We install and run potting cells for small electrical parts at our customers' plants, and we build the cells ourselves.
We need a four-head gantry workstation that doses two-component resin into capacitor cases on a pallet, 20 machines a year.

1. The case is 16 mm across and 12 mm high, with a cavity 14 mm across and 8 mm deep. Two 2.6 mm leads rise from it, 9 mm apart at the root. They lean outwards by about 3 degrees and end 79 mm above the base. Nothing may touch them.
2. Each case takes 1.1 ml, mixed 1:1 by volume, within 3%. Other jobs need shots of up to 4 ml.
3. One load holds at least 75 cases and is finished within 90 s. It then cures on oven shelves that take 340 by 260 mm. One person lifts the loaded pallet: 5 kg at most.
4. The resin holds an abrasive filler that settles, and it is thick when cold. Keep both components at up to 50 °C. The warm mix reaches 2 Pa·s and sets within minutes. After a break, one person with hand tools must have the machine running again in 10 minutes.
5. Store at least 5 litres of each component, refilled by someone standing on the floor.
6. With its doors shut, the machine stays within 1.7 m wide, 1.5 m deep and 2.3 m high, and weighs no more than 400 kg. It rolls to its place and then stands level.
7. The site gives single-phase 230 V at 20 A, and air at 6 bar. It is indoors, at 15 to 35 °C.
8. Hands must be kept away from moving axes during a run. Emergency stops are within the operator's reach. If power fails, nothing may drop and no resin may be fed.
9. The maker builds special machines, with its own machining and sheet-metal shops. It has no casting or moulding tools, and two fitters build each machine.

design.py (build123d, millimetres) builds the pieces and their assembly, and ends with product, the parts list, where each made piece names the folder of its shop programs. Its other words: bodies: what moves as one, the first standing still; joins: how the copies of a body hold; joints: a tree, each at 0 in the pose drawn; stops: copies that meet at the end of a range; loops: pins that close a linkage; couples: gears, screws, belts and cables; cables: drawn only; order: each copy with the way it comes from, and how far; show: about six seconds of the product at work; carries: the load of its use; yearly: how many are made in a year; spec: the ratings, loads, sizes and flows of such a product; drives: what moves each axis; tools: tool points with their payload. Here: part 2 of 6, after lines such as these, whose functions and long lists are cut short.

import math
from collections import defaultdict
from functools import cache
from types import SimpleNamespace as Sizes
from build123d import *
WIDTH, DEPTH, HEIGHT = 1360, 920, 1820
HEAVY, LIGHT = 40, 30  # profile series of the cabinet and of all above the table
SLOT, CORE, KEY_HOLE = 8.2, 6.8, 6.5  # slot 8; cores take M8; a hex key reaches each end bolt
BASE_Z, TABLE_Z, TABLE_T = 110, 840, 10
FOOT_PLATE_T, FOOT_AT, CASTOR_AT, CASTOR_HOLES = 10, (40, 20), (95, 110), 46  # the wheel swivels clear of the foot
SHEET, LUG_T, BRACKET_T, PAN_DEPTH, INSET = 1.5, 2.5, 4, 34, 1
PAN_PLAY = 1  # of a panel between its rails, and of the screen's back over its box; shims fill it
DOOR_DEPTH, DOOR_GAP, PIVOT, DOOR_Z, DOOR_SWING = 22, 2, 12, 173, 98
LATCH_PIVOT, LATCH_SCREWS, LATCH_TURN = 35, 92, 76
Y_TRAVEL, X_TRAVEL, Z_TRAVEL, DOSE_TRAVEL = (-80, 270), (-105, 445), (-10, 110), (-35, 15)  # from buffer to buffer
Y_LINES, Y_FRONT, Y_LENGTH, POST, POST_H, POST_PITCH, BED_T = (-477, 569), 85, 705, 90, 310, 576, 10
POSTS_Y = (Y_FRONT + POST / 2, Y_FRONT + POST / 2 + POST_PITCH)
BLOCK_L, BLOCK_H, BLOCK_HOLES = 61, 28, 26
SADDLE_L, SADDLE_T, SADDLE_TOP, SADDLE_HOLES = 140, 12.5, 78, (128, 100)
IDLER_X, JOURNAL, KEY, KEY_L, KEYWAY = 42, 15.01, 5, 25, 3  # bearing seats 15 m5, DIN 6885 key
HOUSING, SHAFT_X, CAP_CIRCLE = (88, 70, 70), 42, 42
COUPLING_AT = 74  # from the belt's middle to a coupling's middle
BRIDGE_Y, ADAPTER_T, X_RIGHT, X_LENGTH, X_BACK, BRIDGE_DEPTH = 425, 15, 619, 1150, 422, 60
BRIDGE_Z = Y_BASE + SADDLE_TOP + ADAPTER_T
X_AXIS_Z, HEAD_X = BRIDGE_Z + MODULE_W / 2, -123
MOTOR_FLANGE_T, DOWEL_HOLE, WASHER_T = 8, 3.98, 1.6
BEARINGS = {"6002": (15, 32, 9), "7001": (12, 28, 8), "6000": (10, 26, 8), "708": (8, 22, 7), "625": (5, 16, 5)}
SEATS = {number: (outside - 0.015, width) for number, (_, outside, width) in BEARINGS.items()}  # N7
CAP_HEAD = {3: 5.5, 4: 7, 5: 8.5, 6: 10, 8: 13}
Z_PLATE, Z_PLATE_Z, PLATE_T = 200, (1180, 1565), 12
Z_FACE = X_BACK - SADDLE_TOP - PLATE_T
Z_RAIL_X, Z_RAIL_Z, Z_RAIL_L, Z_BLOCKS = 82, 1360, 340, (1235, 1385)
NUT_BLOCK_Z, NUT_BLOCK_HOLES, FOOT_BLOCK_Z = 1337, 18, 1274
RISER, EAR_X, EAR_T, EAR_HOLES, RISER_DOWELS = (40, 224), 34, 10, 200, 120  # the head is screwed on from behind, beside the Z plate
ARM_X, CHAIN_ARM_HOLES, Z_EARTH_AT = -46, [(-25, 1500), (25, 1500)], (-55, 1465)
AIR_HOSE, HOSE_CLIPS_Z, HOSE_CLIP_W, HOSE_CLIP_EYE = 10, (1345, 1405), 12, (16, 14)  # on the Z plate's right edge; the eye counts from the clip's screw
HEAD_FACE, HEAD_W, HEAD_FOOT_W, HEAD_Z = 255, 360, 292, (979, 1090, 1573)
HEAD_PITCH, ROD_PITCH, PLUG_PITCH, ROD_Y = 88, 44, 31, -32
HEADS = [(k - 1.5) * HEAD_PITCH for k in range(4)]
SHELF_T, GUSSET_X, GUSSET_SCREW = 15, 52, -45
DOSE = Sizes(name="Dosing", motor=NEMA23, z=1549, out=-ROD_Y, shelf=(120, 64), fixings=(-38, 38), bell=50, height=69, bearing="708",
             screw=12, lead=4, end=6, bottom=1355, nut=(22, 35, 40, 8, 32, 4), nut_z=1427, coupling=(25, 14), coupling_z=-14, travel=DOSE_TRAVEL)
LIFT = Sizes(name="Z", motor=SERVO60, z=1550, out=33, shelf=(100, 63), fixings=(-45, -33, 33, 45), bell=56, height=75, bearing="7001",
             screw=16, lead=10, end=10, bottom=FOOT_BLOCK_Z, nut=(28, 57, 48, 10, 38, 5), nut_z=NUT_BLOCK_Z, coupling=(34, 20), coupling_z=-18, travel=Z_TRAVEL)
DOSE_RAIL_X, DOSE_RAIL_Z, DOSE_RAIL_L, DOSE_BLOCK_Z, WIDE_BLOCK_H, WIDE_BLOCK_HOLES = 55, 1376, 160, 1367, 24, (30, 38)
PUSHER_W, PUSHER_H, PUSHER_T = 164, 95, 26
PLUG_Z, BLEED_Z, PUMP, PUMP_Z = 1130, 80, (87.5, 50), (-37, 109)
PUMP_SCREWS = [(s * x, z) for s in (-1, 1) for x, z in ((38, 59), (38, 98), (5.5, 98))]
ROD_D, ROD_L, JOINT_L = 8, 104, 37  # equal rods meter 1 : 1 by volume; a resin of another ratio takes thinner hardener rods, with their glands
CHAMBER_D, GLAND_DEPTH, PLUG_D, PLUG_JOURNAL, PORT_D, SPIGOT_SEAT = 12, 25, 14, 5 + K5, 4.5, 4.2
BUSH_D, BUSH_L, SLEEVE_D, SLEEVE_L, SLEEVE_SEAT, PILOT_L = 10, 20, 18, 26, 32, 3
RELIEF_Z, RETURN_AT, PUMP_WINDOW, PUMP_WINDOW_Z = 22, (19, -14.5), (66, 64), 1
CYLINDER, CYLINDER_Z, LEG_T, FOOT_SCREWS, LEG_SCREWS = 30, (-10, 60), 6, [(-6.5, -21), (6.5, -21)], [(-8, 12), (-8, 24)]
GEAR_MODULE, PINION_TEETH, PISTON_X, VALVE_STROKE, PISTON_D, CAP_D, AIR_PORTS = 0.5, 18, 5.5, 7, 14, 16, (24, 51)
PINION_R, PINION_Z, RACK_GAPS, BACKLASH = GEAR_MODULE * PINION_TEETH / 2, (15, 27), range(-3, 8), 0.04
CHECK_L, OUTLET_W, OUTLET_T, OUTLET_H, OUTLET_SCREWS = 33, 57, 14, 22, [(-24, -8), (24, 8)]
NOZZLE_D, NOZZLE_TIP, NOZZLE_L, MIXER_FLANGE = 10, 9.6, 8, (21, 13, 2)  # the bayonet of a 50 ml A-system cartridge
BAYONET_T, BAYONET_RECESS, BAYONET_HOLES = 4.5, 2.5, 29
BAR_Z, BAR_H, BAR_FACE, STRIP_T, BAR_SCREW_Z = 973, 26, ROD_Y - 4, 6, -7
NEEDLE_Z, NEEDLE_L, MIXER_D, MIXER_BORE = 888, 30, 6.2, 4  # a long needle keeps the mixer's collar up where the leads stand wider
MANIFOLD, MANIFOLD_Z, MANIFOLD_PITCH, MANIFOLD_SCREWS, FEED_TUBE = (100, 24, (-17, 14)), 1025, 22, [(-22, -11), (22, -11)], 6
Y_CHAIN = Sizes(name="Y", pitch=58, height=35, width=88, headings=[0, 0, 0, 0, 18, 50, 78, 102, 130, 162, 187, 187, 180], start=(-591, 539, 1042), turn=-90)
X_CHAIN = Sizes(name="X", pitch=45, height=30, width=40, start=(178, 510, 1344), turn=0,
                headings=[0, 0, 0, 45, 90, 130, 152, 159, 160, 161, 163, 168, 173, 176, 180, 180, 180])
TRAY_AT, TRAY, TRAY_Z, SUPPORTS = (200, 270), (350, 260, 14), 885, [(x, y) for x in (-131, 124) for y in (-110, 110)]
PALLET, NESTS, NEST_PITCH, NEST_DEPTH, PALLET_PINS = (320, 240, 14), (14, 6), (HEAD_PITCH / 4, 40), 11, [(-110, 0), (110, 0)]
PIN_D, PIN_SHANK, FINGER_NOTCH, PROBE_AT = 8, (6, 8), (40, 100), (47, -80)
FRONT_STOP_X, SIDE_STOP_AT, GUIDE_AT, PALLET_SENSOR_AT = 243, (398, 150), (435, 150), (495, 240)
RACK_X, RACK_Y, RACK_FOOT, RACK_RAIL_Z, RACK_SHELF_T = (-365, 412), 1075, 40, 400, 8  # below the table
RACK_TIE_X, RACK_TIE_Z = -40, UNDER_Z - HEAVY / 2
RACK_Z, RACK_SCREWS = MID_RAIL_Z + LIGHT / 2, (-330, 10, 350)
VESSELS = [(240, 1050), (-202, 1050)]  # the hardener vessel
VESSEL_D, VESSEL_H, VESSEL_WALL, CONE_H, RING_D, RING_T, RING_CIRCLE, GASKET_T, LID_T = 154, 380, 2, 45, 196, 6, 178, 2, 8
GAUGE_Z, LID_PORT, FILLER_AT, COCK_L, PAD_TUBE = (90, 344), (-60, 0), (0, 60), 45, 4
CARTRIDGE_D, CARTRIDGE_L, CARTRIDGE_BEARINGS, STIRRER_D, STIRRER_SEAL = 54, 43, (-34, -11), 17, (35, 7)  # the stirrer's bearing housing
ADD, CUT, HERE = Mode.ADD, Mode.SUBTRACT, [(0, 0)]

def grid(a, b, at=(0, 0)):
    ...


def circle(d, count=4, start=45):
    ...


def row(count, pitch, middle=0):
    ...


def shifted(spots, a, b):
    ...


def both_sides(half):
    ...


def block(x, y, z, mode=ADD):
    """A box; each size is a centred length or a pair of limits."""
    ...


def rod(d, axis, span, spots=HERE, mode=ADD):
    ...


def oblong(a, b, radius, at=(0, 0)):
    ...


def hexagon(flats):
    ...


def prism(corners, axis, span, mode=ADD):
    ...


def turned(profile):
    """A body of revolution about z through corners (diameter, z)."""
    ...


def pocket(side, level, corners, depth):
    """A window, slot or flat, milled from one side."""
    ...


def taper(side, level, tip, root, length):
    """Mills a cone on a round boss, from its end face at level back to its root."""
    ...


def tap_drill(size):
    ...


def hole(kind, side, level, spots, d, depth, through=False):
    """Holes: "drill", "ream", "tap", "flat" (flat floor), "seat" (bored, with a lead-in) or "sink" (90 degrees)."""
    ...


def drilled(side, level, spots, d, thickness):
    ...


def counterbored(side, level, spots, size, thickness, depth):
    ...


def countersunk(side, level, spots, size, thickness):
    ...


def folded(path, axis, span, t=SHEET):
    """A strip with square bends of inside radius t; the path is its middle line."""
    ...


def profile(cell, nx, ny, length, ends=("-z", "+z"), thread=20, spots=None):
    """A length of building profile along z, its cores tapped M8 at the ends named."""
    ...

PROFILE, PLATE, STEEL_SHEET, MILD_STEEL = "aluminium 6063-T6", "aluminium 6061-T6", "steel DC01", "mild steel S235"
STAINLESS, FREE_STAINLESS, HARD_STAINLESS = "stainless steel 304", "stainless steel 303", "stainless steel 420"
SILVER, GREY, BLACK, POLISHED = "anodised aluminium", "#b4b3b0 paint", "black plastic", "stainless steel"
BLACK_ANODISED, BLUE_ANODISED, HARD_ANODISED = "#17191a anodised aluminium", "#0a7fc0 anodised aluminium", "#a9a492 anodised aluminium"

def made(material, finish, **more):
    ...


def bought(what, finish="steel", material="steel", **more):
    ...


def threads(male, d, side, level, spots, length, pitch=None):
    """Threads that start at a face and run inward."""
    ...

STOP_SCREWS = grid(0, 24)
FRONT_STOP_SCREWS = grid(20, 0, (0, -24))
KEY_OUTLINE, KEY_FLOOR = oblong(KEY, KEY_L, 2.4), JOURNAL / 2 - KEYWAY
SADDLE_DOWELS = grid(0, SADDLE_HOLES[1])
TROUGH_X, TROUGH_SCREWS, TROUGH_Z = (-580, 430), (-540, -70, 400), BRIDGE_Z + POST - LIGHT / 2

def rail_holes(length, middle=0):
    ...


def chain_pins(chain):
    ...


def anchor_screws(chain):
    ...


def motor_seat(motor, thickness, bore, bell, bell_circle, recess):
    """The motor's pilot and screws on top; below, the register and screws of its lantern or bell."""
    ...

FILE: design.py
@made(PROFILE, SILVER)
def make_bridge_beam():
    with BuildPart() as p:
        profile(LIGHT, 3, 2, X_LENGTH, ends=["-z"], spots=grid(0, LIGHT))
    return p.part


@made(STEEL_SHEET, GREY)
def make_y_chain_tray():
    wall, y = Y_LINES[0] - POST / 2 - Y_CHAIN.start[0], Y_CHAIN.start[1]
    with BuildPart() as p:
        folded([(-53, -1), (wall - 1, -1), (wall - 1, 30)], "y", (Y_FRONT - y, POSTS_Y[1] + POST / 2 - y), 2)
        prism(oblong(80, 110, 10, (0, 120)), "z", (-2, 0), CUT)
        drilled("+x", wall, [(post - y, 18) for post in POSTS_Y], 6, 2)
        drilled("+z", 0, [(b, -a) for a, b in anchor_screws(Y_CHAIN)], 4.5, 2)
    return p.part


@made(MILD_STEEL, GREY)
def make_y_chain_bracket():
    pin = chain_pins(Y_CHAIN)[-1]
    x, y = Y_CHAIN.start[0] - X_RIGHT + X_LENGTH, Y_CHAIN.start[1] - pin.X - X_BACK - BRIDGE_DEPTH / 2
    z = Y_CHAIN.start[2] + pin.Z + Y_CHAIN.height / 2 - BRIDGE_Z - POST / 2
    m = BRACKET_T / 2
    with BuildPart() as p:
        folded([(x - 44, z + m), (-m, z + m), (-m, 15)], "y", BRIDGE_DEPTH - 4, BRACKET_T)
        drilled("+x", 0, grid(LIGHT, 0), 9, BRACKET_T)
        hole("tap", "-z", z, [(x + b, y + a) for a, b in anchor_screws(Y_CHAIN)], 4, BRACKET_T, through=True)
    return p.part


@made(STEEL_SHEET, GREY)
def make_x_chain_trough():
    wall, z = X_BACK + BRIDGE_DEPTH - X_CHAIN.start[1], TROUGH_Z - X_CHAIN.start[2] + X_CHAIN.height / 2
    with BuildPart() as p:
        folded([(wall + 1, z + 12), (wall + 1, -1), (26, -1)], "x", TROUGH_X, 2)
        drilled("-y", wall, [(x, z) for x in TROUGH_SCREWS], 6, 2)
        drilled("+z", 0, anchor_screws(X_CHAIN), 4.5, 2)
    return p.part


ARM_Z = X_CHAIN.start[2] + chain_pins(X_CHAIN)[-1].Z - X_CHAIN.height / 2
ISLAND_AT, ISLAND_PITCH = (0, 48), 16  # on the chain arm


@made(MILD_STEEL, GREY)
def make_x_chain_arm():  # carries the chain's end and the solenoid valves
    x, y = X_CHAIN.start[0] + chain_pins(X_CHAIN)[-1].X - HEAD_X - ARM_X, X_CHAIN.start[1] - Z_FACE - PLATE_T
    m = BRACKET_T / 2
    with BuildPart() as p:
        folded([(m, -55), (m, -m), (y + 22, -m)], "x", 76, BRACKET_T)
        drilled("-y", 0, shifted(CHAIN_ARM_HOLES, 0, -ARM_Z), 5.5, BRACKET_T)
        hole("tap", "+z", 0, [(x - a, y + b) for a, b in anchor_screws(X_CHAIN)] + grid(56, 0, ISLAND_AT), 4, BRACKET_T, through=True)
    return p.part


# ---------------------------------------------------------------- Z axis and head

Z_SENSORS = (Z_BLOCKS[0] + Z_TRAVEL[0] - 25, Z_BLOCKS[1] + Z_TRAVEL[1] + 25)
HOSE_CLIP_SCREWS = [(PLATE_T / 2, z) for z in HOSE_CLIPS_Z]
Z_RAIL_SCREWS = [(x, z) for x in row(2, 2 * Z_RAIL_X) for z in rail_holes(Z_RAIL_L, Z_RAIL_Z)]
FOOT_BLOCK_SCREWS = grid(36, 0, (0, FOOT_BLOCK_Z - 7.5))
NUT_BLOCK_SCREWS = grid(0, NUT_BLOCK_HOLES, (0, NUT_BLOCK_Z - 23))
RISER_T, RISER_Z = Z_FACE - BLOCK_H - HEAD_FACE - PLATE_T, sum(Z_BLOCKS) / 2
HANG_SCREWS, HEAD_DOWELS = grid(2 * (Z_RAIL_X + EAR_X), EAR_HOLES, (0, RISER_Z)), grid(0, RISER_DOWELS, (-Z_RAIL_X, RISER_Z))
RISER_BLOCK_SCREWS = [s for z in Z_BLOCKS for s in grid(BLOCK_HOLES, BLOCK_HOLES, (0, z - RISER_Z))]
DOSE_UNITS = row(2, 2 * HEAD_PITCH)
Z_SHELF_SCREWS = [(x, LIFT.z + SHELF_T / 2) for x in LIFT.fixings]
DOSE_BACK_SCREWS = [(x, DOSE.z + SHELF_T / 2) for x in DOSE.fixings] + grid(2 * GUSSET_X, 0, (0, DOSE.z + GUSSET_SCREW))
PUSHER_SCREWS = [s for x in row(2, 2 * DOSE_RAIL_X) for s in grid(*WIDE_BLOCK_HOLES[::-1], (x, DOSE_BLOCK_Z - DOSE.nut_z))]
TIE_SCREWS, BAR_SCREWS = grid(334, 0, (0, 1561)), grid(3 * HEAD_PITCH, 0, (0, PLATE_T / 2))
STRIP_SCREWS, MIXER_SCREWS = grid(2 * HEAD_PITCH, 0, (0, BAR_SCREW_Z)), [(x, BAR_SCREW_Z) for x in HEADS]
RELIEFS, RETURNS, BUSH_Z = grid(ROD_PITCH, 0, (0, RELIEF_Z)), both_sides([RETURN_AT]), 5.5 - GLAND_DEPTH


@made(PLATE, SILVER)
def make_z_plate():
    def up(spots):
        return shifted(spots, 0, -X_AXIS_Z)
    with BuildPart() as p:
        prism(oblong(Z_PLATE, Z_PLATE_Z[1] - Z_PLATE_Z[0], 3, (0, sum(Z_PLATE_Z) / 2 - X_AXIS_Z)), "y", (0, PLATE_T))
        counterbored("-y", 0, grid(*SADDLE_HOLES), 5, PLATE_T, 6)
        counterbored("+y", PLATE_T, up(FOOT_BLOCK_SCREWS + Z_SHELF_SCREWS), 5, PLATE_T, 6)
        hole("ream", "+y", PLATE_T, SADDLE_DOWELS, 4.1, PLATE_T, through=True)
        hole("tap", "-y", 0, up(Z_RAIL_SCREWS), 4, PLATE_T, through=True)
        hole("tap", "-y", 0, up(shifted(CHAIN_ARM_HOLES, ARM_X, 0) + [Z_EARTH_AT]), 5, PLATE_T, through=True)
        hole("tap", "+x", Z_PLATE / 2, up([s for z in Z_SENSORS for s in grid(0, 12, (PLATE_T / 2, z))]), 3, 7)
        hole("tap", "+x", Z_PLATE / 2, up(HOSE_CLIP_SCREWS), 4, 10)
    return p.part


@made(PLATE, SILVER)
def make_z_riser():
    width, height = RISER
    with BuildPart() as p:
        block(width, (0, RISER_T), height)
        block((0, EAR_X + 8), (0, EAR_T), height)
        counterbored("-y", 0, RISER_BLOCK_SCREWS, 4, RISER_T, RISER_T - 11.5)
        drilled("+y", EAR_T, grid(0, EAR_HOLES, (EAR_X, 0)), 6.6, EAR_T)
        hole("ream", "-y", 0, grid(0, RISER_DOWELS), DOWEL_HOLE, 7)
    return p.part


def nut_seat(drive, thickness):
    body, _, _, _, screw_circle, screw = drive.nut  # DIN 69051 flanged ball nut
    hole("seat", "+z", 0, HERE, body, thickness, through=True)
    hole("tap", "+z", 0, circle(screw_circle), screw, 2 * screw + 2)


@made(PLATE, SILVER)
def make_z_nut_block():
    front = HEAD_FACE + PLATE_T - Z_FACE + LIFT.out
    with BuildPart() as p:
        block(64, (front, 24), (-40, 0))
        nut_seat(LIFT, 40)
        hole("tap", "-y", front, shifted(NUT_BLOCK_SCREWS, 0, -NUT_BLOCK_Z), 6, 12.5)
    return p.part


@made(PLATE, SILVER)
def make_z_foot_block():
    with BuildPart() as p:
        prism([(-25, LIFT.out), (-25, -18, 6), (25, -18, 6), (25, LIFT.out)], "z", (-15, 0))
        hole("flat", "+z", 0, HERE, 20, 15, through=True)
        hole("seat", "+z", 0, HERE, SEATS["6000"][0], 9)
        hole("tap", "+y", LIFT.out, shifted(FOOT_BLOCK_SCREWS, 0, -FOOT_BLOCK_Z), 5, 12)
    return p.part


def shelf(drive):
    w, front = drive.shelf[0] / 2, drive.out - drive.shelf[1]
    prism(both_sides([(w, drive.out), (w, front, 3)]), "z", (0, SHELF_T))
    motor_seat(drive.motor, SHELF_T, drive.coupling[0] + 3, drive.bell, drive.bell - 8, 2)
    hole("tap", "+y", drive.out, [(x, SHELF_T / 2) for x in drive.fixings], 5, 12)


@made(PLATE, SILVER)
def make_z_shelf():  # 60 mm servo flange
    with BuildPart() as p:
        shelf(LIFT)
    return p.part


@made(PLATE, SILVER)
def make_dosing_shelf():  # NEMA 23
    with BuildPart() as p:
        shelf(DOSE)
        counterbored("+z", SHELF_T, grid(2 * GUSSET_X, 0), 4, SHELF_T, 7)
    return p.part


@made(PLATE, SILVER)
def make_gusset():
    with BuildPart() as p:
        prism([(DOSE.out, 0), (-24, 0), (-24, -10, 3), (DOSE.out - 10, -67, 3), (DOSE.out, -67)], "x", 10)
        hole("tap", "+z", 0, HERE, 4, 10)
        hole("tap", "+y", DOSE.out, [(0, GUSSET_SCREW)], 5, 12)
    return p.part


def bell(drive):
    """Holds a screw's two bearings back to back, with the coupling behind a window."""
    (seat, wide), d, low = SEATS[drive.bearing], drive.bell - 0.05, -drive.height
    room, floor = drive.bell - 16, low + 2 * wide + 3
    turned([(seat + 1, low), (d - 1, low), (d, low + 0.5), (d, 1.5), (d - 1, 2), (room, 2), (room, floor), (seat + 1, floor), (seat, floor - 0.5),
            (seat, floor - wide), (seat - 4, floor - wide), (seat - 4, low + wide), (seat, low + wide), (seat, low + 0.5)])
    pocket("-y", -drive.bell / 2, oblong(22, 35, 5.5, (0, -32)), 14)
    hole("tap", "+z", 2, circle(drive.bell - 8), 4, 12.5)


@made(PLATE, SILVER)
def make_dosing_bell():
    with BuildPart() as p:
        bell(DOSE)
    return p.part


@made(PLATE, SILVER)
def make_z_bell():
    with BuildPart() as p:
        bell(LIFT)
    return p.part


@made(PLATE, "#9c9d9a anodised aluminium")
def make_head_plate():
    def up(spots):
        return shifted(spots, 0, -HEAD_Z[0])
    step, top = HEAD_Z[1] - HEAD_Z[0], HEAD_Z[2] - HEAD_Z[0]
    rails = [(x, z) for unit in DOSE_UNITS for x in row(2, 2 * DOSE_RAIL_X, unit) for z in rail_holes(DOSE_RAIL_L, DOSE_RAIL_Z)]
    with BuildPart() as p:
        prism(both_sides([(HEAD_FOOT_W / 2, 0, 2), (HEAD_FOOT_W / 2, step, 7), (HEAD_W / 2, step, 2), (HEAD_W / 2, top, 2)]), "y", (0, PLATE_T))
        for spot in up([(x, PLUG_Z + PUMP_WINDOW_Z) for x in HEADS]):
            prism(oblong(*PUMP_WINDOW, 7, spot), "y", (0, PLATE_T), CUT)  # a pump comes off to the front with its elbows and relief valves
        counterbored("-y", 0, up(NUT_BLOCK_SCREWS), 6, PLATE_T, 7)
        hole("tap", "+y", PLATE_T, up(HANG_SCREWS), 6, PLATE_T, through=True)
        hole("ream", "+y", PLATE_T, up(HEAD_DOWELS), 4.1, 6)
        counterbored("+y", PLATE_T, up([s for unit in DOSE_UNITS for s in shifted(DOSE_BACK_SCREWS, unit, 0)]), 5, PLATE_T, 6)
        small = rails + TIE_SCREWS + [s for x in HEADS for s in shifted(PUMP_SCREWS, x, PLUG_Z)]
        hole("tap", "+y", PLATE_T, up(shifted(MANIFOLD_SCREWS, 0, MANIFOLD_Z)), 4, 8)
        hole("tap", "-y", 0, up(small), 4, PLATE_T, through=True)
        hole("tap", "-z", 0, BAR_SCREWS, 5, 11)
        for side, level in (("+x", HEAD_W / 2), ("-x", -HEAD_W / 2)):
            hole("tap", side, level, up(grid(0, 12, (PLATE_T / 2, DOSE_BLOCK_Z))), 3, 7)
    return p.part


@made(PLATE, SILVER)
def make_pusher():
    back = -ROD_Y - WIDE_BLOCK_H
    with BuildPart() as p:
        prism(both_sides([(27, 0, 3), (PUSHER_W / 2, -31, 3), (PUSHER_W / 2, -PUSHER_H, 1)]), "y", (back - PUSHER_T, back))
        block(44, (back, 20), (-PUSHER_H, 0))
        hole("flat", "-z", -PUSHER_H, HERE, 18, PUSHER_H - 30, through=True)
        hole("seat", "+z", 0, HERE, DOSE.nut[0], 30)
        hole("tap", "+z", 0, circle(DOSE.nut[4]), 4, 10)
        counterbored("-y", back - PUSHER_T, PUSHER_SCREWS, 5, PUSHER_T, 8)
        hole("tap", "-z", -PUSHER_H, [(x, 0) for x in row(4, ROD_PITCH)], 5, 10)
    return p.part


@made(PLATE, HARD_ANODISED, threads=threads(False, 20, "+z", PUMP_Z[1], grid(ROD_PITCH, 0, (0, ROD_Y)), 19))
def make_pump_block():  # two chambers, resin and hardener, each over a rotary plug
    (width, depth), (low, top), plugs, rods = PUMP, PUMP_Z, grid(PLUG_PITCH, 0), grid(ROD_PITCH, 0, (0, ROD_Y))
    with BuildPart() as p:
        prism(oblong(width, top - low, 1, (0, (top + low) / 2)), "y", (-depth, 0))
        hole("drill", "+z", top, rods, CHAMBER_D, 95)
        hole("flat", "+z", top, rods, tap_drill(20), GLAND_DEPTH)  # its floor traps the rod seal just over the bleed hole
        hole("seat", "+z", top, rods, 20.7, 2.8)  # for the gland's O-ring
        hole("tap", "+z", top, rods, 20, 19)
        hole("drill", "-z", low, grid(PLUG_PITCH, 0, (0, ROD_Y)), PORT_D, 52.5)
        hole("tap", "-z", low, grid(PLUG_PITCH, 0, (0, ROD_Y)), 8, 10)
        hole("tap", "-z", low, shifted(OUTLET_SCREWS, 0, ROD_Y), 4, 9.5)
        hole("flat", "-y", -depth, plugs, PLUG_D, SLEEVE_SEAT + 7)  # the inlet's room
        hole("seat", "-y", -depth, plugs, SLEEVE_D, SLEEVE_SEAT)  # takes the sleeve and the cylinder's pilot
        hole("tap", "+y", 0, plugs, 8, 12, through=True)
        hole("drill", "+y", 0, RELIEFS, tap_drill(10), 17)
        hole("tap", "+y", 0, RELIEFS, 10, 10.5)
        hole("ream", "+y", -17, RELIEFS, 7, 11, through=True)
        hole("drill", "-z", low, RETURNS, tap_drill(6), RELIEF_Z - low - 2)  # from the relief valve back to the inlet's room
        hole("tap", "-z", low, RETURNS, 6, 8)
        hole("drill", "-y", -depth, shifted(plugs, 0, BLEED_Z), tap_drill(6), depth + ROD_Y + 2)  # into the top of the chamber
        hole("tap", "-y", -depth, shifted(plugs, 0, BLEED_Z), 6, 8.5)
        hole("tap", "-y", -depth, [s for x, _ in plugs for s in shifted(FOOT_SCREWS, x, 0)], 3, 8.5)
        counterbored("-y", -depth, PUMP_SCREWS, 4, depth, 8)
    return p.part


@made(FREE_STAINLESS, POLISHED, threads=threads(True, 20, "+z", -3, HERE, 14))
def make_rod_gland():  # its bush guides the rod and backs the seal
    nose = 0.2 - GLAND_DEPTH
    with BuildPart() as p:
        turned([(15, nose), (17, nose), (18, nose + 0.5), (18, -17), (20, -16), (20, -3), (17.5, -3), (17.5, 0), (28, 0), (28, 8), (14, 8), (14, 20.5), (13, 21), (10, 21),
                (ROD_D + 1, 20.5), (ROD_D + 1, BUSH_Z + BUSH_L), (BUSH_D, BUSH_Z + BUSH_L), (BUSH_D, BUSH_Z + 0.3), (BUSH_D + 0.6, BUSH_Z), (14, BUSH_Z), (14, nose + 0.5)])
        prism(hexagon(24), "z", (nose, 21), Mode.INTERSECT)
    return p.part


@made(HARD_STAINLESS, POLISHED, threads=threads(True, 5, "+z", 8, HERE, 6))
def make_dosing_rod():  # hardened and ground
    with BuildPart() as p:
        turned([(0, -ROD_L), (ROD_D - 1.5, -ROD_L), (ROD_D, 2 - ROD_L), (ROD_D, 0), (3.8, 0), (3.8, 2), (5, 2), (5, 7.4), (3.8, 8), (0, 8)])
        drilled("+x", ROD_D / 2, [(0, -4)], 2.5, ROD_D)  # for a tommy bar
    return p.part


def ring_groove(d, z):
    """Corners of a groove for a 1.5 mm O-ring that seals in a bore."""
    return [(d, z - 1), (round(d) - 2.5, z - 1), (round(d) - 2.5, z + 1), (d, z + 1)]


def pinion_gaps():
    """Cuts the involute gaps of the plug's pinion; a tooth points along +x."""
    base, angle = PINION_R * math.cos(math.radians(20)), math.radians(20)

    def flank(r, s):
        roll = math.acos(min(base / r, 1))
        half = (math.pi * GEAR_MODULE / 2 + BACKLASH) / (2 * PINION_R) + math.tan(roll) - roll - math.tan(angle) + angle
        return r * math.cos(half), s * r * math.sin(half)
    root, tip = PINION_R - 1.25 * GEAR_MODULE, PINION_R + 1.3 * GEAR_MODULE
    with BuildSketch(mode=Mode.PRIVATE) as gap:
        with BuildLine():
            for s in (1, -1):
                ThreePointArc(flank(base, s), flank(PINION_R + 0.1, s), flank(tip, s))
            Polyline(flank(base, 1), flank(root, 1), flank(root, -1), flank(base, -1))
            Line(flank(tip, 1), flank(tip, -1))
        make_face()
    gaps = [Location((0, 0, PINION_Z[0]), (k + 0.5) * 360 / PINION_TEETH) * gap.face() for k in range(PINION_TEETH)]
    extrude(gaps, PINION_Z[1] - PINION_Z[0], dir=(0, 0, 1), mode=CUT)


def rack_gaps():
    """Cuts the gaps of the piston's rack; its teeth point along -x."""
    line, pitch, lean = PINION_R - PISTON_X, math.pi * GEAR_MODULE, math.tan(math.radians(20))
    for k in RACK_GAPS:
        half = [(pitch / 4 + BACKLASH / 2 - depth * lean, line + depth) for depth in (-1.2 * GEAR_MODULE, 1.25 * GEAR_MODULE)]
        prism([(x, k * pitch + z) for z, x in both_sides(half)], "y", 10, CUT)


PLUG_PORT, PLUG_RING, PLUG_COLLAR, PISTON_RINGS = -PUMP[1] - ROD_Y, -10, 17, (16, 40)


@made(HARD_STAINLESS, POLISHED)
def make_valve_plug():  # hardened and ground; its groove joins inlet and chamber; a quarter turn on, its cross hole joins chamber and outlet
    d, tip, end = PLUG_D - 0.03, 2 * (PINION_R + GEAR_MODULE), LEG_T + CYLINDER + 3.5
    back, front = SLEEVE_L - SLEEVE_SEAT + 0.2, -PILOT_L - 0.3
    with BuildPart() as p:
        turned([(0, -SLEEVE_SEAT), (d - 1, -SLEEVE_SEAT), (d, 1 - SLEEVE_SEAT), *ring_groove(d, PLUG_RING), (d, back), (PLUG_COLLAR, back), (PLUG_COLLAR, front), (7, front),
                (7, PINION_Z[0]), (tip, PINION_Z[0]), (tip, PINION_Z[1]), (PLUG_JOURNAL, PINION_Z[1]), (PLUG_JOURNAL, end - 0.5), (4, end), (0, end)])
        pinion_gaps()
        pocket("+y", PLUG_D / 2, oblong(PORT_D, 24, 2.2, (0, PLUG_PORT - 10)), 3)
        pocket("+y", 3, oblong(12, 8, 2.2, (0, end + 1)), 1.5)  # this flat is held level and upward while the rack meshes, and shows the groove's place
        drilled("+x", PLUG_D / 2, [(0, PLUG_PORT)], PORT_D, PLUG_D)
    return p.part


@made(HARD_STAINLESS, POLISHED)
def make_valve_sleeve():  # hardened and ground, and pressed in with its ports upright
    d, low, top = SLEEVE_D + 0.04, -SLEEVE_SEAT, SLEEVE_L - SLEEVE_SEAT
    with BuildPart() as p:
        turned([(PLUG_D, low), (d - 1, low), (d, low + 1), (d, top), (PLUG_D + 1, top), (PLUG_D, top - 1.5)])
        drilled("+y", d / 2, [(0, PLUG_PORT)], PORT_D, d)
    return p.part


@made("brass C360", "brass")
def make_rack_piston():
    d, head, top = 7.95, PISTON_D - 0.1, CYLINDER_Z[1] - 5
    with BuildPart() as p:
        turned([(0, -9), (7, -9), (d, -8.5), *ring_groove(d, PISTON_RINGS[0]), (d, 35), (head - 1, 35), (head, 35.5), *ring_groove(head, PISTON_RINGS[1]), (head, 45),
                (6, 45), (6, top), (0, top)])
        pocket("-x", -4, oblong(24, 19, 4.5, (0, 3)), 4 + PINION_R - PISTON_X - GEAR_MODULE)
        rack_gaps()
    return p.part


@made(PLATE, BLUE_ANODISED, threads=threads(False, CAP_D, "+z", CYLINDER_Z[1], [(PISTON_X, 0)], 6.5))
def make_valve_cylinder():
    (low, top), bore = CYLINDER_Z, [(PISTON_X, 0)]
    with BuildPart() as p:
        prism(oblong(CYLINDER, top - low, 1, (0, (top + low) / 2)), "y", CYLINDER)
        rod(SLEEVE_D - 0.03, "y", (0, CYLINDER / 2 + LEG_T + PILOT_L))  # this pilot brings the plug's outer bearing in line with its sleeve
        drilled("-y", -CYLINDER / 2, HERE, 11, CYLINDER + LEG_T + PILOT_L)
        hole("seat", "-y", -CYLINDER / 2, HERE, *SEATS["625"])
        hole("tap", "-y", -CYLINDER / 2, [(PISTON_X, z) for z in AIR_PORTS], 5, 10)
        hole("tap", "+y", CYLINDER / 2, LEG_SCREWS, 3, 7)
        hole("flat", "+z", top, bore, tap_drill(CAP_D), 13)  # the piston's ring passes thread and upper port untouched
        hole("tap", "+z", top, bore, CAP_D, 6.5)
        hole("seat", "+z", top - 13, bore, PISTON_D, 27)
        hole("ream", "+z", top, bore, 8, top - low, through=True)
        hole("sink", "+z", top - 40, bore, 9.2, 0.7)
    return p.part


@made(PLATE, BLUE_ANODISED, threads=threads(True, CAP_D, "+z", -1.5, HERE, 3.5))
def make_cylinder_cap():  # screwed home in thread sealant with a pin spanner; it stops the piston
    with BuildPart() as p:
        turned([(0, -5), (CAP_D - 1.4, -5), (CAP_D, -4.3), (CAP_D, -1.5), (CAP_D - 1.4, -1.5), (CAP_D - 1.4, 0), (CAP_D + 2.5, 0), (CAP_D + 2.5, 1.5), (0, 1.5)])
        hole("drill", "+z", 1.5, grid(9, 0), 2.5, 2.5)
    return p.part


@made(PLATE, SILVER)
def make_valve_foot():
    front = -LEG_T - CYLINDER
    with BuildPart() as p:
        prism(both_sides([(CYLINDER / 2 - 4, -36), (CYLINDER / 2, -32), (CYLINDER / 2, CYLINDER_Z[0])]), "y", (front, 0))
        block(CYLINDER, (-LEG_T, 0), (CYLINDER_Z[0], 31))
        drilled("+y", 0, HERE, SLEEVE_D + 0.5, LEG_T)
        countersunk("+y", 0, LEG_SCREWS, 3, LEG_T)
        counterbored("-y", front, FOOT_SCREWS, 3, -front, 3.5)
        hole("flat", "+z", CYLINDER_Z[0], [(PISTON_X, -LEG_T - CYLINDER / 2)], 9, VALVE_STROKE - 1)  # its floor stops the piston
    return p.part


@made(PLATE, SILVER)
def make_outlet_block():  # the two components stay apart as far as the nozzle's face
    face = -OUTLET_H - NOZZLE_L
    with BuildPart() as p:
        prism(oblong(OUTLET_W, 26, 2), "z", (-OUTLET_T, 0))
        prism(oblong(36, 20, 6), "z", (-OUTLET_H, 0))
        rod(NOZZLE_D, "z", (face, 0))
        taper("-z", face, NOZZLE_TIP, NOZZLE_D, NOZZLE_L)
        drilled("+z", 0, OUTLET_SCREWS, 4.5, OUTLET_T)
        hole("flat", "+z", 0, grid(PLUG_PITCH, 0), 8, SPIGOT_SEAT)
        hole("drill", "+z", 0, grid(PLUG_PITCH, 0), PORT_D, 9)
        for side, level in (("+x", OUTLET_W / 2), ("-x", -OUTLET_W / 2)):
            hole("drill", side, level, [(0, -8)], 3.3, 26.5)
            hole("tap", side, level, [(0, -8)], 4, 7.5)
        hole("drill", "-z", face, grid(4.8, 0), 2.8, -face - 8)
        hole("tap", "-z", -OUTLET_H, grid(BAYONET_HOLES, 0), 3, 6.5)
    return p.part


@made(PLATE, BLACK_ANODISED)
def make_bayonet_plate():  # the mixer's flange passes its slot and, a quarter turn on, lies on its ledges
    length, width, _ = MIXER_FLANGE
    with BuildPart() as p:
        prism(both_sides([(9, -13, 6), (18, -5, 4), (18, 5, 4), (9, 13, 6)]), "z", (-BAYONET_T, 0))
        hole("flat", "+z", 0, HERE, length + 1, BAYONET_RECESS)
        pocket("+z", 0, oblong(width + 0.6, length + 0.6, 6), BAYONET_T + 0.5)
        drilled("+z", 0, grid(BAYONET_HOLES, 0), 3.4, BAYONET_T)
    return p.part


@made(PLATE, SILVER)
def make_needle_bar():  # its slots locate the mixers, and are open to the front to change them
    with BuildPart() as p:
        block(HEAD_FOOT_W, (BAR_FACE, ROD_Y + 8), (-BAR_H, 0))
        block(HEAD_FOOT_W, (ROD_Y, PLATE_T), (-10, 0))
        for x in HEADS:
            pocket("-y", BAR_FACE, oblong(MIXER_D + 0.2, BAR_H + 8, 3, (x, -BAR_H / 2)), ROD_Y + MIXER_D / 2 - BAR_FACE)
        drilled("+z", 0, BAR_SCREWS, 5.5, 10)
        hole("tap", "-y", BAR_FACE, STRIP_SCREWS, 4, 9.5)
    return p.part


@made(PLATE, SILVER)
def make_needle_strip():  # closes the bar's slots; its set screws hold the mixers in them
    with BuildPart() as p:
        block(HEAD_FOOT_W, (-STRIP_T, 0), (-BAR_H, 0))
        countersunk("-y", -STRIP_T, STRIP_SCREWS, 4, STRIP_T)
        hole("tap", "-y", -STRIP_T, MIXER_SCREWS, 4, STRIP_T, through=True)
    return p.part


@made(PLATE, HARD_ANODISED)
def make_feed_manifold():
    length, width, (_, top) = MANIFOLD
    with BuildPart() as p:
        block(*MANIFOLD)
        hole("drill", "+x", length / 2, HERE, tap_drill(10), 87)
        hole("tap", "+x", length / 2, HERE, 10, 12.5)
        hole("tap", "+z", top, [(x, 0) for x in row(len(HEADS), MANIFOLD_PITCH)], 8, 10)
        drilled("+y", width / 2, MANIFOLD_SCREWS, 4.5, width)
    return p.part


# ---------------------------------------------------------------- pallet station

TRAY_SCREWS = [s for at in SUPPORTS for s in grid(42, 0, at)]
LIP_SCREWS = grid(0, 180, (8 - TRAY[0] / 2, 0))
NEST_SPOTS = [(x, y) for x in row(NESTS[0], NEST_PITCH[0]) for y in row(NESTS[1], NEST_PITCH[1])]


@made(PLATE, HARD_ANODISED)
def make_tray_support():
    top = TRAY_Z - TABLE_Z
    with BuildPart() as p:
        block(54, 30, (0, top))
        block(28, 30, (top - 14, top), CUT)
        drilled("+z", top - 14, HERE, 5.5, top - 14)
        hole("tap", "+z", top, grid(42, 0), 5, 10)
    return p.part


@made(PLATE, BLACK_ANODISED)
def make_tray():  # fingers reach under both ends of the pallet through its notches
    (x, y), (deep, wide) = (TRAY[0] / 2, TRAY[1] / 2), FINGER_NOTCH
    with BuildPart() as p:
        prism(both_sides([(x, -y, 3), (x, -wide / 2, 3), (x - deep, -wide / 2, 10), (x - deep, wide / 2, 10), (x, wide / 2, 3), (x, y, 3)]), "z", (0, TRAY[2]))
        counterbored("+z", TRAY[2], TRAY_SCREWS + LIP_SCREWS, 5, TRAY[2], 6)
        hole("ream", "+z", TRAY[2], PALLET_PINS, PIN_SHANK[0] - 0.02, PIN_SHANK[1] + 1)
        hole("tap", "+z", TRAY[2], [PROBE_AT], 18, TRAY[2], through=True)
        hole("tap", "-y", -y, [(FRONT_STOP_X - TRAY_AT[0], TRAY[2] / 2)], 8, 15)
    return p.part


@made(PLATE, BLACK_ANODISED)
def make_tray_lip():
    with BuildPart() as p:
        block(16, TRAY[1], (-20, 0))
        block(16, FINGER_NOTCH[1], (-12, 0), CUT)
        hole("tap", "+z", 0, [(0, y) for _, y in LIP_SCREWS], 5, 10)
    return p.part


@made(PLATE, SILVER)
def make_pallet():
    with BuildPart() as p:
        prism(oblong(*PALLET[:2], 4), "z", (0, PALLET[2]))
        hole("flat", "+z", PALLET[2], NEST_SPOTS, 16.5, NEST_DEPTH)
        drilled("-z", 0, PALLET_PINS, PIN_D + 0.3, PALLET[2])
        hole("sink", "-z", 0, PALLET_PINS, PIN_D + 4, 2)
    return p.part

@made(PLATE, SILVER)
def make_front_stop():
    with BuildPart() as p:
        prism(both_sides([(19.5, 0), (19.5, 76, 8)]), "y", (-12, 0))
        block(39, (-33, -12), (0, 8))
        drilled("+y", 0, [(0, TRAY_Z + TRAY[2] / 2 - TABLE_Z)], 9, 12)
        drilled("-z", 0, FRONT_STOP_SCREWS, 5.5, 8)
    return p.part


@made(PLATE, HARD_ANODISED)
def make_side_stop():
    with BuildPart() as p:
        prism(oblong(22, 42, 2), "z", (0, 42))
        counterbored("+z", 42, STOP_SCREWS, 5, 42, 10)
    return p.part


@made(PLATE, HARD_ANODISED)
def make_guide_block():
    with BuildPart() as p:
        prism(oblong(32, 42, 2), "z", (0, 15))
        counterbored("+z", 15, STOP_SCREWS, 5, 15, 7)
    return p.part


# ---------------------------------------------------------------- resin supply

RACK_MID, RING_SCREWS = sum(RACK_X) / 2, circle(RING_CIRCLE, 6, 0)
LID_Z = VESSEL_H + WASHER_T  # the lid seats on washers, which leave the gasket squeezed by a fifth
STIRRER_TOP, STIRRER_L = COUPLING_AT - HOUSING[1] / 2 - 3, 390  # the shaft ends so far over the lid


@made(PROFILE, SILVER)
def make_rack_upright():
    with BuildPart() as p:
        profile(LIGHT, 1, 1, RACK_Z - RACK_FOOT, thread=30)
        drilled("+x", LIGHT / 2, [(0, RACK_RAIL_Z - RACK_FOOT)], KEY_HOLE, LIGHT)
    return p.part


@made(PROFILE, SILVER)
def make_rack_rail():
    with BuildPart() as p:
        profile(LIGHT, 1, 1, RACK_X[1] - RACK_X[0] - LIGHT)
    return p.part


@made(MILD_STEEL, GREY)
def make_rack_tie():  # braces a rack upright to the cabinet, so that the rack rides along on the castors
    x, y, m = -LIGHT / 2, DEPTH - RACK_Y, BRACKET_T / 2
    with BuildPart() as p:
        folded([(x - m, 13), (x - m, y + m), (RACK_TIE_X - 13, y + m)], "z", LIGHT, BRACKET_T)
        drilled("+x", x, HERE, 6, BRACKET_T)
        drilled("-y", y, [(RACK_TIE_X, 0)], 6, BRACKET_T)
    return p.part


@made(PLATE, SILVER)
def make_rack_shelf():
    front = DEPTH - LIGHT - RACK_Y
    with BuildPart() as p:
        prism(oblong(RACK_X[1] - RACK_X[0] + 40, 270, 6, (RACK_MID, front + 135)), "z", (0, RACK_SHELF_T))
        rod(VESSEL_D + 8, "z", (0, RACK_SHELF_T), shifted(VESSELS, 0, -RACK_Y), CUT)
        drilled("+z", RACK_SHELF_T, [(x, 0) for x in RACK_X], 9, RACK_SHELF_T)
        drilled("+z", RACK_SHELF_T, [(x, front + LIGHT / 2) for x in RACK_SCREWS], 5.5, RACK_SHELF_T)
        hole("tap", "+z", RACK_SHELF_T, [s for x, y in VESSELS for s in shifted(RING_SCREWS[::2], x, y - RACK_Y)], 5, RACK_SHELF_T, through=True)
    return p.part


@made(STAINLESS, POLISHED)
def make_vessel_shell():
    with BuildPart() as p:
        rod(VESSEL_D, "z", (-6, VESSEL_H))
        rod(VESSEL_D - 2 * VESSEL_WALL, "z", (-6, VESSEL_H), mode=CUT)
        drilled("-y", -VESSEL_D / 2, [(0, z) for z in GAUGE_Z], 12, 4)
    return p.part


CONE_INSIDE = [(0, VESSEL_WALL), (16, VESSEL_WALL), (VESSEL_D / 2 - VESSEL_WALL, CONE_H - 10), (VESSEL_D / 2 - VESSEL_WALL, CONE_H)]
CONE_RADIUS = 8


@made(STAINLESS, POLISHED)
def make_vessel_cone():
    _, (r1, z1), (r2, z2), _ = CONE_INSIDE
    slope, t, r = math.atan2(z2 - z1, r2 - r1), VESSEL_WALL, CONE_RADIUS
    with BuildPart() as p:
        turned([(12, 0), (2 * (r1 + t * math.tan(slope / 2)), 0, r + t), (VESSEL_D, z2 - t * math.tan(math.pi / 4 - slope / 2), r + t), (VESSEL_D, CONE_H),
                (2 * r2, CONE_H), (2 * r2, z2, r), (2 * r1, z1, r), (12, z1)])
    return p.part


@made(STAINLESS, POLISHED)
def make_vessel_ring():
    with BuildPart() as p:
        rod(RING_D, "z", (0, RING_T))
        rod(VESSEL_D + 0.4, "z", (0, RING_T), mode=CUT)
        hole("tap", "+z", RING_T, RING_SCREWS, 6, RING_T, through=True)
    return p.part


@made(STAINLESS, POLISHED)
def make_vessel_base():
    with BuildPart() as p:
        rod(RING_D, "z", (0, RING_T))
        rod(VESSEL_D + 0.4, "z", (0, RING_T), mode=CUT)
        drilled("+z", RING_T, RING_SCREWS[::2], 6, RING_T)
        hole("tap", "+z", RING_T, [RING_SCREWS[1]], 5, RING_T, through=True)  # earth
    return p.part


@made(STAINLESS, POLISHED)
def make_weld_boss():
    with BuildPart() as p:
        turned([(6, -2), (11.8, -2), (11.8, 0), (20, 0), (20, 17), (18, 18), (6, 18)])
        hole("tap", "+z", 18, HERE, 10, 12.5)
    return p.part


@made("rubber EPDM", "black rubber")
def make_lid_gasket():
    with BuildPart() as p:
        rod(164, "z", (0, GASKET_T))
        rod(150, "z", (0, GASKET_T), mode=CUT)
    return p.part


def vessel_lid():
    rod(RING_D, "z", (0, LID_T))
    drilled("+z", LID_T, RING_SCREWS, 6.6, LID_T)
    hole("tap", "+z", LID_T, [LID_PORT], 8, LID_T, through=True)
    hole("tap", "+z", LID_T, [FILLER_AT], 20, LID_T, through=True)


@made(STAINLESS, POLISHED)
def make_resin_lid():
    with BuildPart() as p:
        vessel_lid()
        hole("seat", "-z", 0, HERE, CARTRIDGE_D, LID_T, through=True)
    return p.part


@made(STAINLESS, POLISHED)
def make_hardener_lid():
    with BuildPart() as p:
        vessel_lid()
    return p.part


@made(FREE_STAINLESS, POLISHED)
def make_stirrer_housing():  # two bearings over the shaft seal; the lantern's screws end in it and draw its collar up under the lid
    (seat, wide), (lower, upper), (seal, _) = SEATS["6002"], CARTRIDGE_BEARINGS, STIRRER_SEAL
    d, collar, top, low = CARTRIDGE_D - 0.05, CARTRIDGE_D + 8, -0.3, -CARTRIDGE_L
    with BuildPart() as p:
        turned([(seal + 1, low), (collar - 1, low), (collar, low + 0.5), (collar, -LID_T), (d, -LID_T), *ring_groove(d, -LID_T / 2), (d, top - 0.5), (d - 1, top),
                (seat + 1, top), (seat, top - 0.5), (seat, upper), (26, upper), (26, lower + wide), (seat, lower + wide), (seat, lower - 1), (seal, lower - 1), (seal, low + 1)])
        hole("tap", "+z", top, circle(CAP_CIRCLE), 4, 9)
    return p.part


@made(STAINLESS, POLISHED)
def make_stirrer_shaft():
    shoulder = CARTRIDGE_BEARINGS[0] - STIRRER_TOP
    with BuildPart() as p:
        turned([(0, -STIRRER_L), (STIRRER_D - 1, -STIRRER_L), (STIRRER_D, 0.5 - STIRRER_L), (STIRRER_D, shoulder - 1), (STIRRER_D - 0.6, shoulder), (JOURNAL, shoulder),
                (JOURNAL, -36), (14, -34), (14, -0.5), (13, 0), (0, 0)])
    return p.part


@made(STAINLESS, POLISHED)
def make_paddle():
    with BuildPart() as p:
        prism(both_sides([(STIRRER_D / 2 + 0.1, 0), (STIRRER_D / 2 + 0.1, 25), (45, 25, 6), (45, 120, 4), (62, 120, 4), (62, -10, 8), (20, -30, 8)]), "y", 3)
    return p.part


# ---------------------------------------------------------------- standard parts

STANDARDS = {"Cap": "ISO4762 M", "Button": "ISO7380 M", "Sunk": "ISO10642 M", "Set": "ISO4026 M", "Tapping": "TAPPING "}


def make_screw(kind, d, length):
    wide = {"Cap": CAP_HEAD.get(d), "Button": 1.9 * d if d < 6 else 1.75 * d, "Tapping": 1.9 * d}.get(kind)
    head = {"Cap": lambda: [(d, 0), (wide, 0), (wide, 0.9 * d), (0.9 * wide, d)],
            "Button": lambda: [(d, 0), (wide, 0), (wide, 0.08 * d), (0.82 * wide, 0.32 * d), (0.42 * wide, 0.55 * d)],
            "Tapping": lambda: [(d, 0), (wide, 0), (wide, 0.48 * d), (1.25 * d, 0.83 * d)],
            "Sunk": lambda: [(d, -0.62 * d), (2.24 * d, 0)],
            "Set": lambda: [(d, 0)]}[kind]()
    top, key = head[-1][1], d * (0.8 if kind == "Cap" else 0.5 if kind == "Set" else 0.62)
    with BuildPart() as p:
        turned([(0, -length), (0.8 * d, -length), (d, 0.1 * d - length), *head, (0, top)])
        prism(hexagon(key), "z", (top - 0.4 * d, top), CUT)
    return p.part


def sleeve(bore, outside, span):
    with BuildPart() as p:
        rod(outside, "z", span)
        rod(bore, "z", span, mode=CUT)
    return p.part


def hex_nut(d, flats, height):
    with BuildPart() as p:
        prism(hexagon(flats), "z", (0, height))
        rod(d, "z", (0, height), mode=CUT)
    return p.part


def make_bearing_ring(number, ring):
    bore, outside, width = BEARINGS[number]
    race = bore + 0.32 * (outside - bore)
    return sleeve(bore, race, (0, width)) if ring == "inner" else sleeve(race + 0.6, outside, (0, width))


def make_grommet(d):
    with BuildPart() as p:
        turned([(d - 4, -TABLE_T), (d + 0.04 * d, -TABLE_T), (d + 0.04 * d, 0), (d + 6, 0), (d + 6, 2), (d - 4, 2)])
    return p.part


def make_o_ring(bore, cord):
    with BuildPart() as p:
        Torus((bore + cord) / 2, cord / 2)
    return p.part


@bought("hammer nut M5, slot 8", "zinc steel", threads=threads(False, 5, "+z", 1.8, HERE, 5.3))
def make_slot_nut():
    with BuildPart() as p:
        prism([(-6.4, -3.8), (6.4, -3.8), (7.4, 0), (6.4, 3.8), (-6.4, 3.8), (-7.4, 0)], "z", (-3.5, 0))
        rod(7.4, "z", (0, 1.8))
        rod(5, "z", (-3.5, 1.8), mode=CUT)
    return p.part


@bought("ISO4032 M12")
def make_foot_nut():
    return hex_nut(12, 18, 10.8)


@bought("ISO4032 M5", "zinc steel")
def make_panel_nut():
    return hex_nut(5, 8, 4.7)


@bought("ISO4032 M3", "zinc steel")
def make_spacer_nut():
    return hex_nut(3, 5.5, 2.4)


@bought("ISO10511 M4", "zinc steel")
def make_anchor_nut():
    with BuildPart() as p:
        add([hex_nut(4, 7, 3.2), sleeve(4, 6.6, (3.2, 5))])
    return p.part


@bought("ISO7089 M6", "zinc steel")
def make_washer():
    return sleeve(6.4, 12, (0, WASHER_T))


@bought("ISO7089 M8", "zinc steel")
def make_post_washer():
    return sleeve(8.4, 16, (0, WASHER_T))


@bought("peelable shim 5.3 x 15 x 1", POLISHED, STAINLESS)
def make_panel_shim():
    return sleeve(5.3, 15, (0, PAN_PLAY))


@bought("parallel key DIN 6885 A 5 x 5 x 25")
def make_pulley_key():
    with BuildPart() as p:
        prism(KEY_OUTLINE, "x", (KEY_FLOOR, KEY_FLOOR + KEY))
    return p.part


def dowel(d, length):
    with BuildPart() as p:
        turned([(0, 0), (0.8 * d, 0), (d, 0.1 * d), (d, length - 0.1 * d), (0.8 * d, length), (0, length)])
    return p.part


@bought("ISO2338 4x12")
def make_dowel():
    return dowel(4, 12)


@bought("bullet-nosed locating pin 8 x 11, shank 6 m6, hardened")
def make_pallet_pin():
    d, length = PIN_SHANK
    with BuildPart() as p:
        turned([(0, -length), (d - 1, -length), (d, 0.5 - length), (d, 0), (PIN_D, 0), (PIN_D, 5.5, 4), (2, 11, 1), (0, 11)])
    return p.part


@bought("ISO2338 10x45")
def make_idler_pin():
    return dowel(10, 45)


@bought("grooved clevis pin 6 x 10", "zinc steel")
def make_hinge_pin():
    with BuildPart() as p:
        turned([(0, -10), (5, -10), (6, -9.5), (6, -7.15), (5, -7.15), (5, -6.4), (6, -6.4), (6, 0), (10, 0), (10, 2), (0, 2)])
    return p.part


@bought("DIN6799 5", "blackened steel", flexible=True)
def make_hinge_clip():
    with BuildPart() as p:
        add(sleeve(5, 11, (0, 0.7)))
        block((0, 6), 4.1, (0, 0.7), CUT)
    return p.part


# ---------------------------------------------------------------- bought frame fittings

LEVELLING_FOOT, CASTOR, LATCH = "levelling foot 75, M12 x 100", "swivel castor 75, 120 kg", "pop-out lever cam latch 28 x 102"


@bought(LEVELLING_FOOT, BLACK, "PA6-GF30", grams=70)
def make_foot_pad():
    with BuildPart() as p:
        turned([(0, 0), (75, 0), (75, 9, 2), (34, 22, 3), (0, 22)])
    return p.part


@bought(LEVELLING_FOOT, "zinc steel", grams=100, threads=threads(True, 12, "+z", 122, HERE, 84))
def make_foot_stud():
    with BuildPart() as p:
        rod(12, "z", (22, 122))
        prism(hexagon(17), "z", (27, 38))
    return p.part


@bought(CASTOR, "zinc steel", grams=260)
def make_castor_fork():
    with BuildPart() as p:
        prism([(-22, -14), (24, -14), (38, -62, 6), (27, -76, 6), (8, -64, 6)], "y", 35)
        block(90, 30, (-80, -17), CUT)
        prism(oblong(62, 62, 5), "z", (-3, 0))
        rod(50, "z", (-14, -3))
        rod(10, "y", 42, [(25, -61.5)])
        drilled("+z", 0, grid(CASTOR_HOLES, CASTOR_HOLES), 6.6, 3)
    return p.part


@bought(CASTOR, BLACK, "PA6", grams=130)
def make_castor_wheel():
    with BuildPart() as p:
        turned([(10.1, -14.8), (24, -14.8), (28, -10), (52, -10), (56, -14), (75, -14, 5), (75, 14, 5), (56, 14), (52, 10), (28, 10), (24, 14.8), (10.1, 14.8)])
    return p.part


@bought("levelling foot 40, M8 x 35", BLACK, grams=45, threads=threads(True, 8, "+z", RACK_FOOT + 15, HERE, 35))
def make_rack_foot():  # screws up 13 for rolling
    with BuildPart() as p:
        turned([(0, 0), (40, 0), (40, 8), (14, 15), (8, 15), (8, RACK_FOOT + 15), (0, RACK_FOOT + 15)])
        prism(hexagon(12), "z", (15, 20))
    return p.part


@bought("ISO4032 M8", "zinc steel")
def make_rack_foot_nut():
    return hex_nut(8, 13, 6.8)


# Panel fittings stand on their panel's face, z = 0, with y up.


@bought(LATCH, "chrome", "zinc", grams=130, threads=threads(False, 3, "-z", 0, grid(0, LATCH_SCREWS), 5))
def make_latch_body():
    with BuildPart() as p:
        prism(oblong(28, 102, 3), "z", (0, 5.5))
        block(24, 82, (-16, 0))
        block(18, (-12, 22), (-8, 6), CUT)
        prism(oblong(20, 24, 2, (0, -28)), "z", (5.5, 7))
        rod(8.1, "z", (-16, 6), [(0, LATCH_PIVOT)], CUT)
        rod(3, "z", (0, 5), grid(0, LATCH_SCREWS), CUT)
    return p.part


CAM_Z = -DOOR_DEPTH - SHEET - 0.6


@bought(LATCH, "chrome", "zinc", grams=60)
def make_latch_handle():
    with BuildPart() as p:
        rod(8, "z", (CAM_Z, 6))
        rod(21, "z", (5.6, 16))
        prism([(0, 7), (0, 15), (-56, 44, 2), (-60, 36, 2)], "x", 18)
    return p.part


@bought(LATCH, "zinc steel")
def make_latch_cam():
    with BuildPart() as p:
        add(sleeve(8, 14, (CAM_Z, -16.1)))
        block((-8, 39), 16, (CAM_Z - 3, CAM_Z))
    return p.part


# ---------------------------------------------------------------- bought controls

ISOLATOR, CONTROLLER, TOUCH = "rotary isolator switch 250 V 25 A, 64 x 64", "temperature controller 48 x 48, 230 V", "7-inch touch screen 24 V 8 W"
STATION, TOWER = "five-hole button enclosure", "signal tower 50, 24 V 5 W, red, green and buzzer"


@bought(ISOLATOR, "#d8c21c plastic", "PC", grams=25)
def make_isolator_plate():
    with BuildPart() as p:
        prism(oblong(62, 62, 4), "z", (0, 5))
        drilled("+z", 5, grid(48, 48), 3.4, 5)
        drilled("+z", 5, HERE, 8.2, 5)
    return p.part


@bought(ISOLATOR, "#a81c1c plastic", "PC", grams=20)
def make_isolator_knob():
    with BuildPart() as p:
        rod(8, "z", (-12, 6))
        rod(46, "z", (5.1, 14))
        prism(oblong(46, 11, 4), "z", (14, 30))
    return p.part


@bought(ISOLATOR, BLACK, "PA6 V0", grams=150, threads=threads(False, 3, "+z", 0, grid(48, 48), 8))
def make_isolator_switch():
    with BuildPart() as p:
        block(58, 58, (-10, 0))
        block(46, 50, (-58, -10))
        rod(8.1, "z", (-12, 0), mode=CUT)
        rod(3, "z", (-8, 0), grid(48, 48), CUT)
    return p.part


@bought(CONTROLLER, "#3a3c3e plastic", "PC V0", grams=140)
def make_temperature_controller():
    with BuildPart() as p:
        prism(oblong(48, 48, 2), "z", (0, 7))
        prism(oblong(44.6, 44.6, 1), "z", (-75, 0))
        block(40, (-7, 20), (6.4, 7), CUT)
        rod(6, "z", (7, 8), [(x, -16) for x in row(4, 10)])
    return p.part


def clamp_frame(a, b):
    with BuildPart() as p:
        prism(oblong(a + 7, b + 7, 2), "z", (-8, 0))
        prism(oblong(a, b, 1), "z", (-8, 0), CUT)
    return p.part


@bought(CONTROLLER, "white plastic", "PC V0", grams=6)
def make_controller_clip():
    return clamp_frame(44.6, 44.6)


@bought(TOUCH, "#44474a plastic", "PC-ABS V0", grams=520)
def make_touch_screen():
    with BuildPart() as p:
        prism(oblong(200, 146, 4), "z", (0, 6))
        chamfer(p.edges().group_by(Axis.Z)[-1], 2)
        prism(oblong(191, 137, 1), "z", (-34, 0))
        block(154, 88, (4, 6), CUT)
    return p.part


@bought(TOUCH, "#767b7e plastic", "glass", grams=40)
def make_touch_glass():
    with BuildPart() as p:
        block(154, 88, (4, 5))
    return p.part


@bought(TOUCH, "zinc steel", grams=40)
def make_screen_clip():
    return clamp_frame(191, 137)


@bought("dosing controller with membrane keypad and display, 24 V 3 W", "#9fb0b8 plastic", "PC", grams=170)
def make_keypad():
    with BuildPart() as p:
        prism(oblong(203, 42, 2), "z", (0, 1.2))
        prism(oblong(190, 32, 1), "z", (-24, 0))
    return p.part
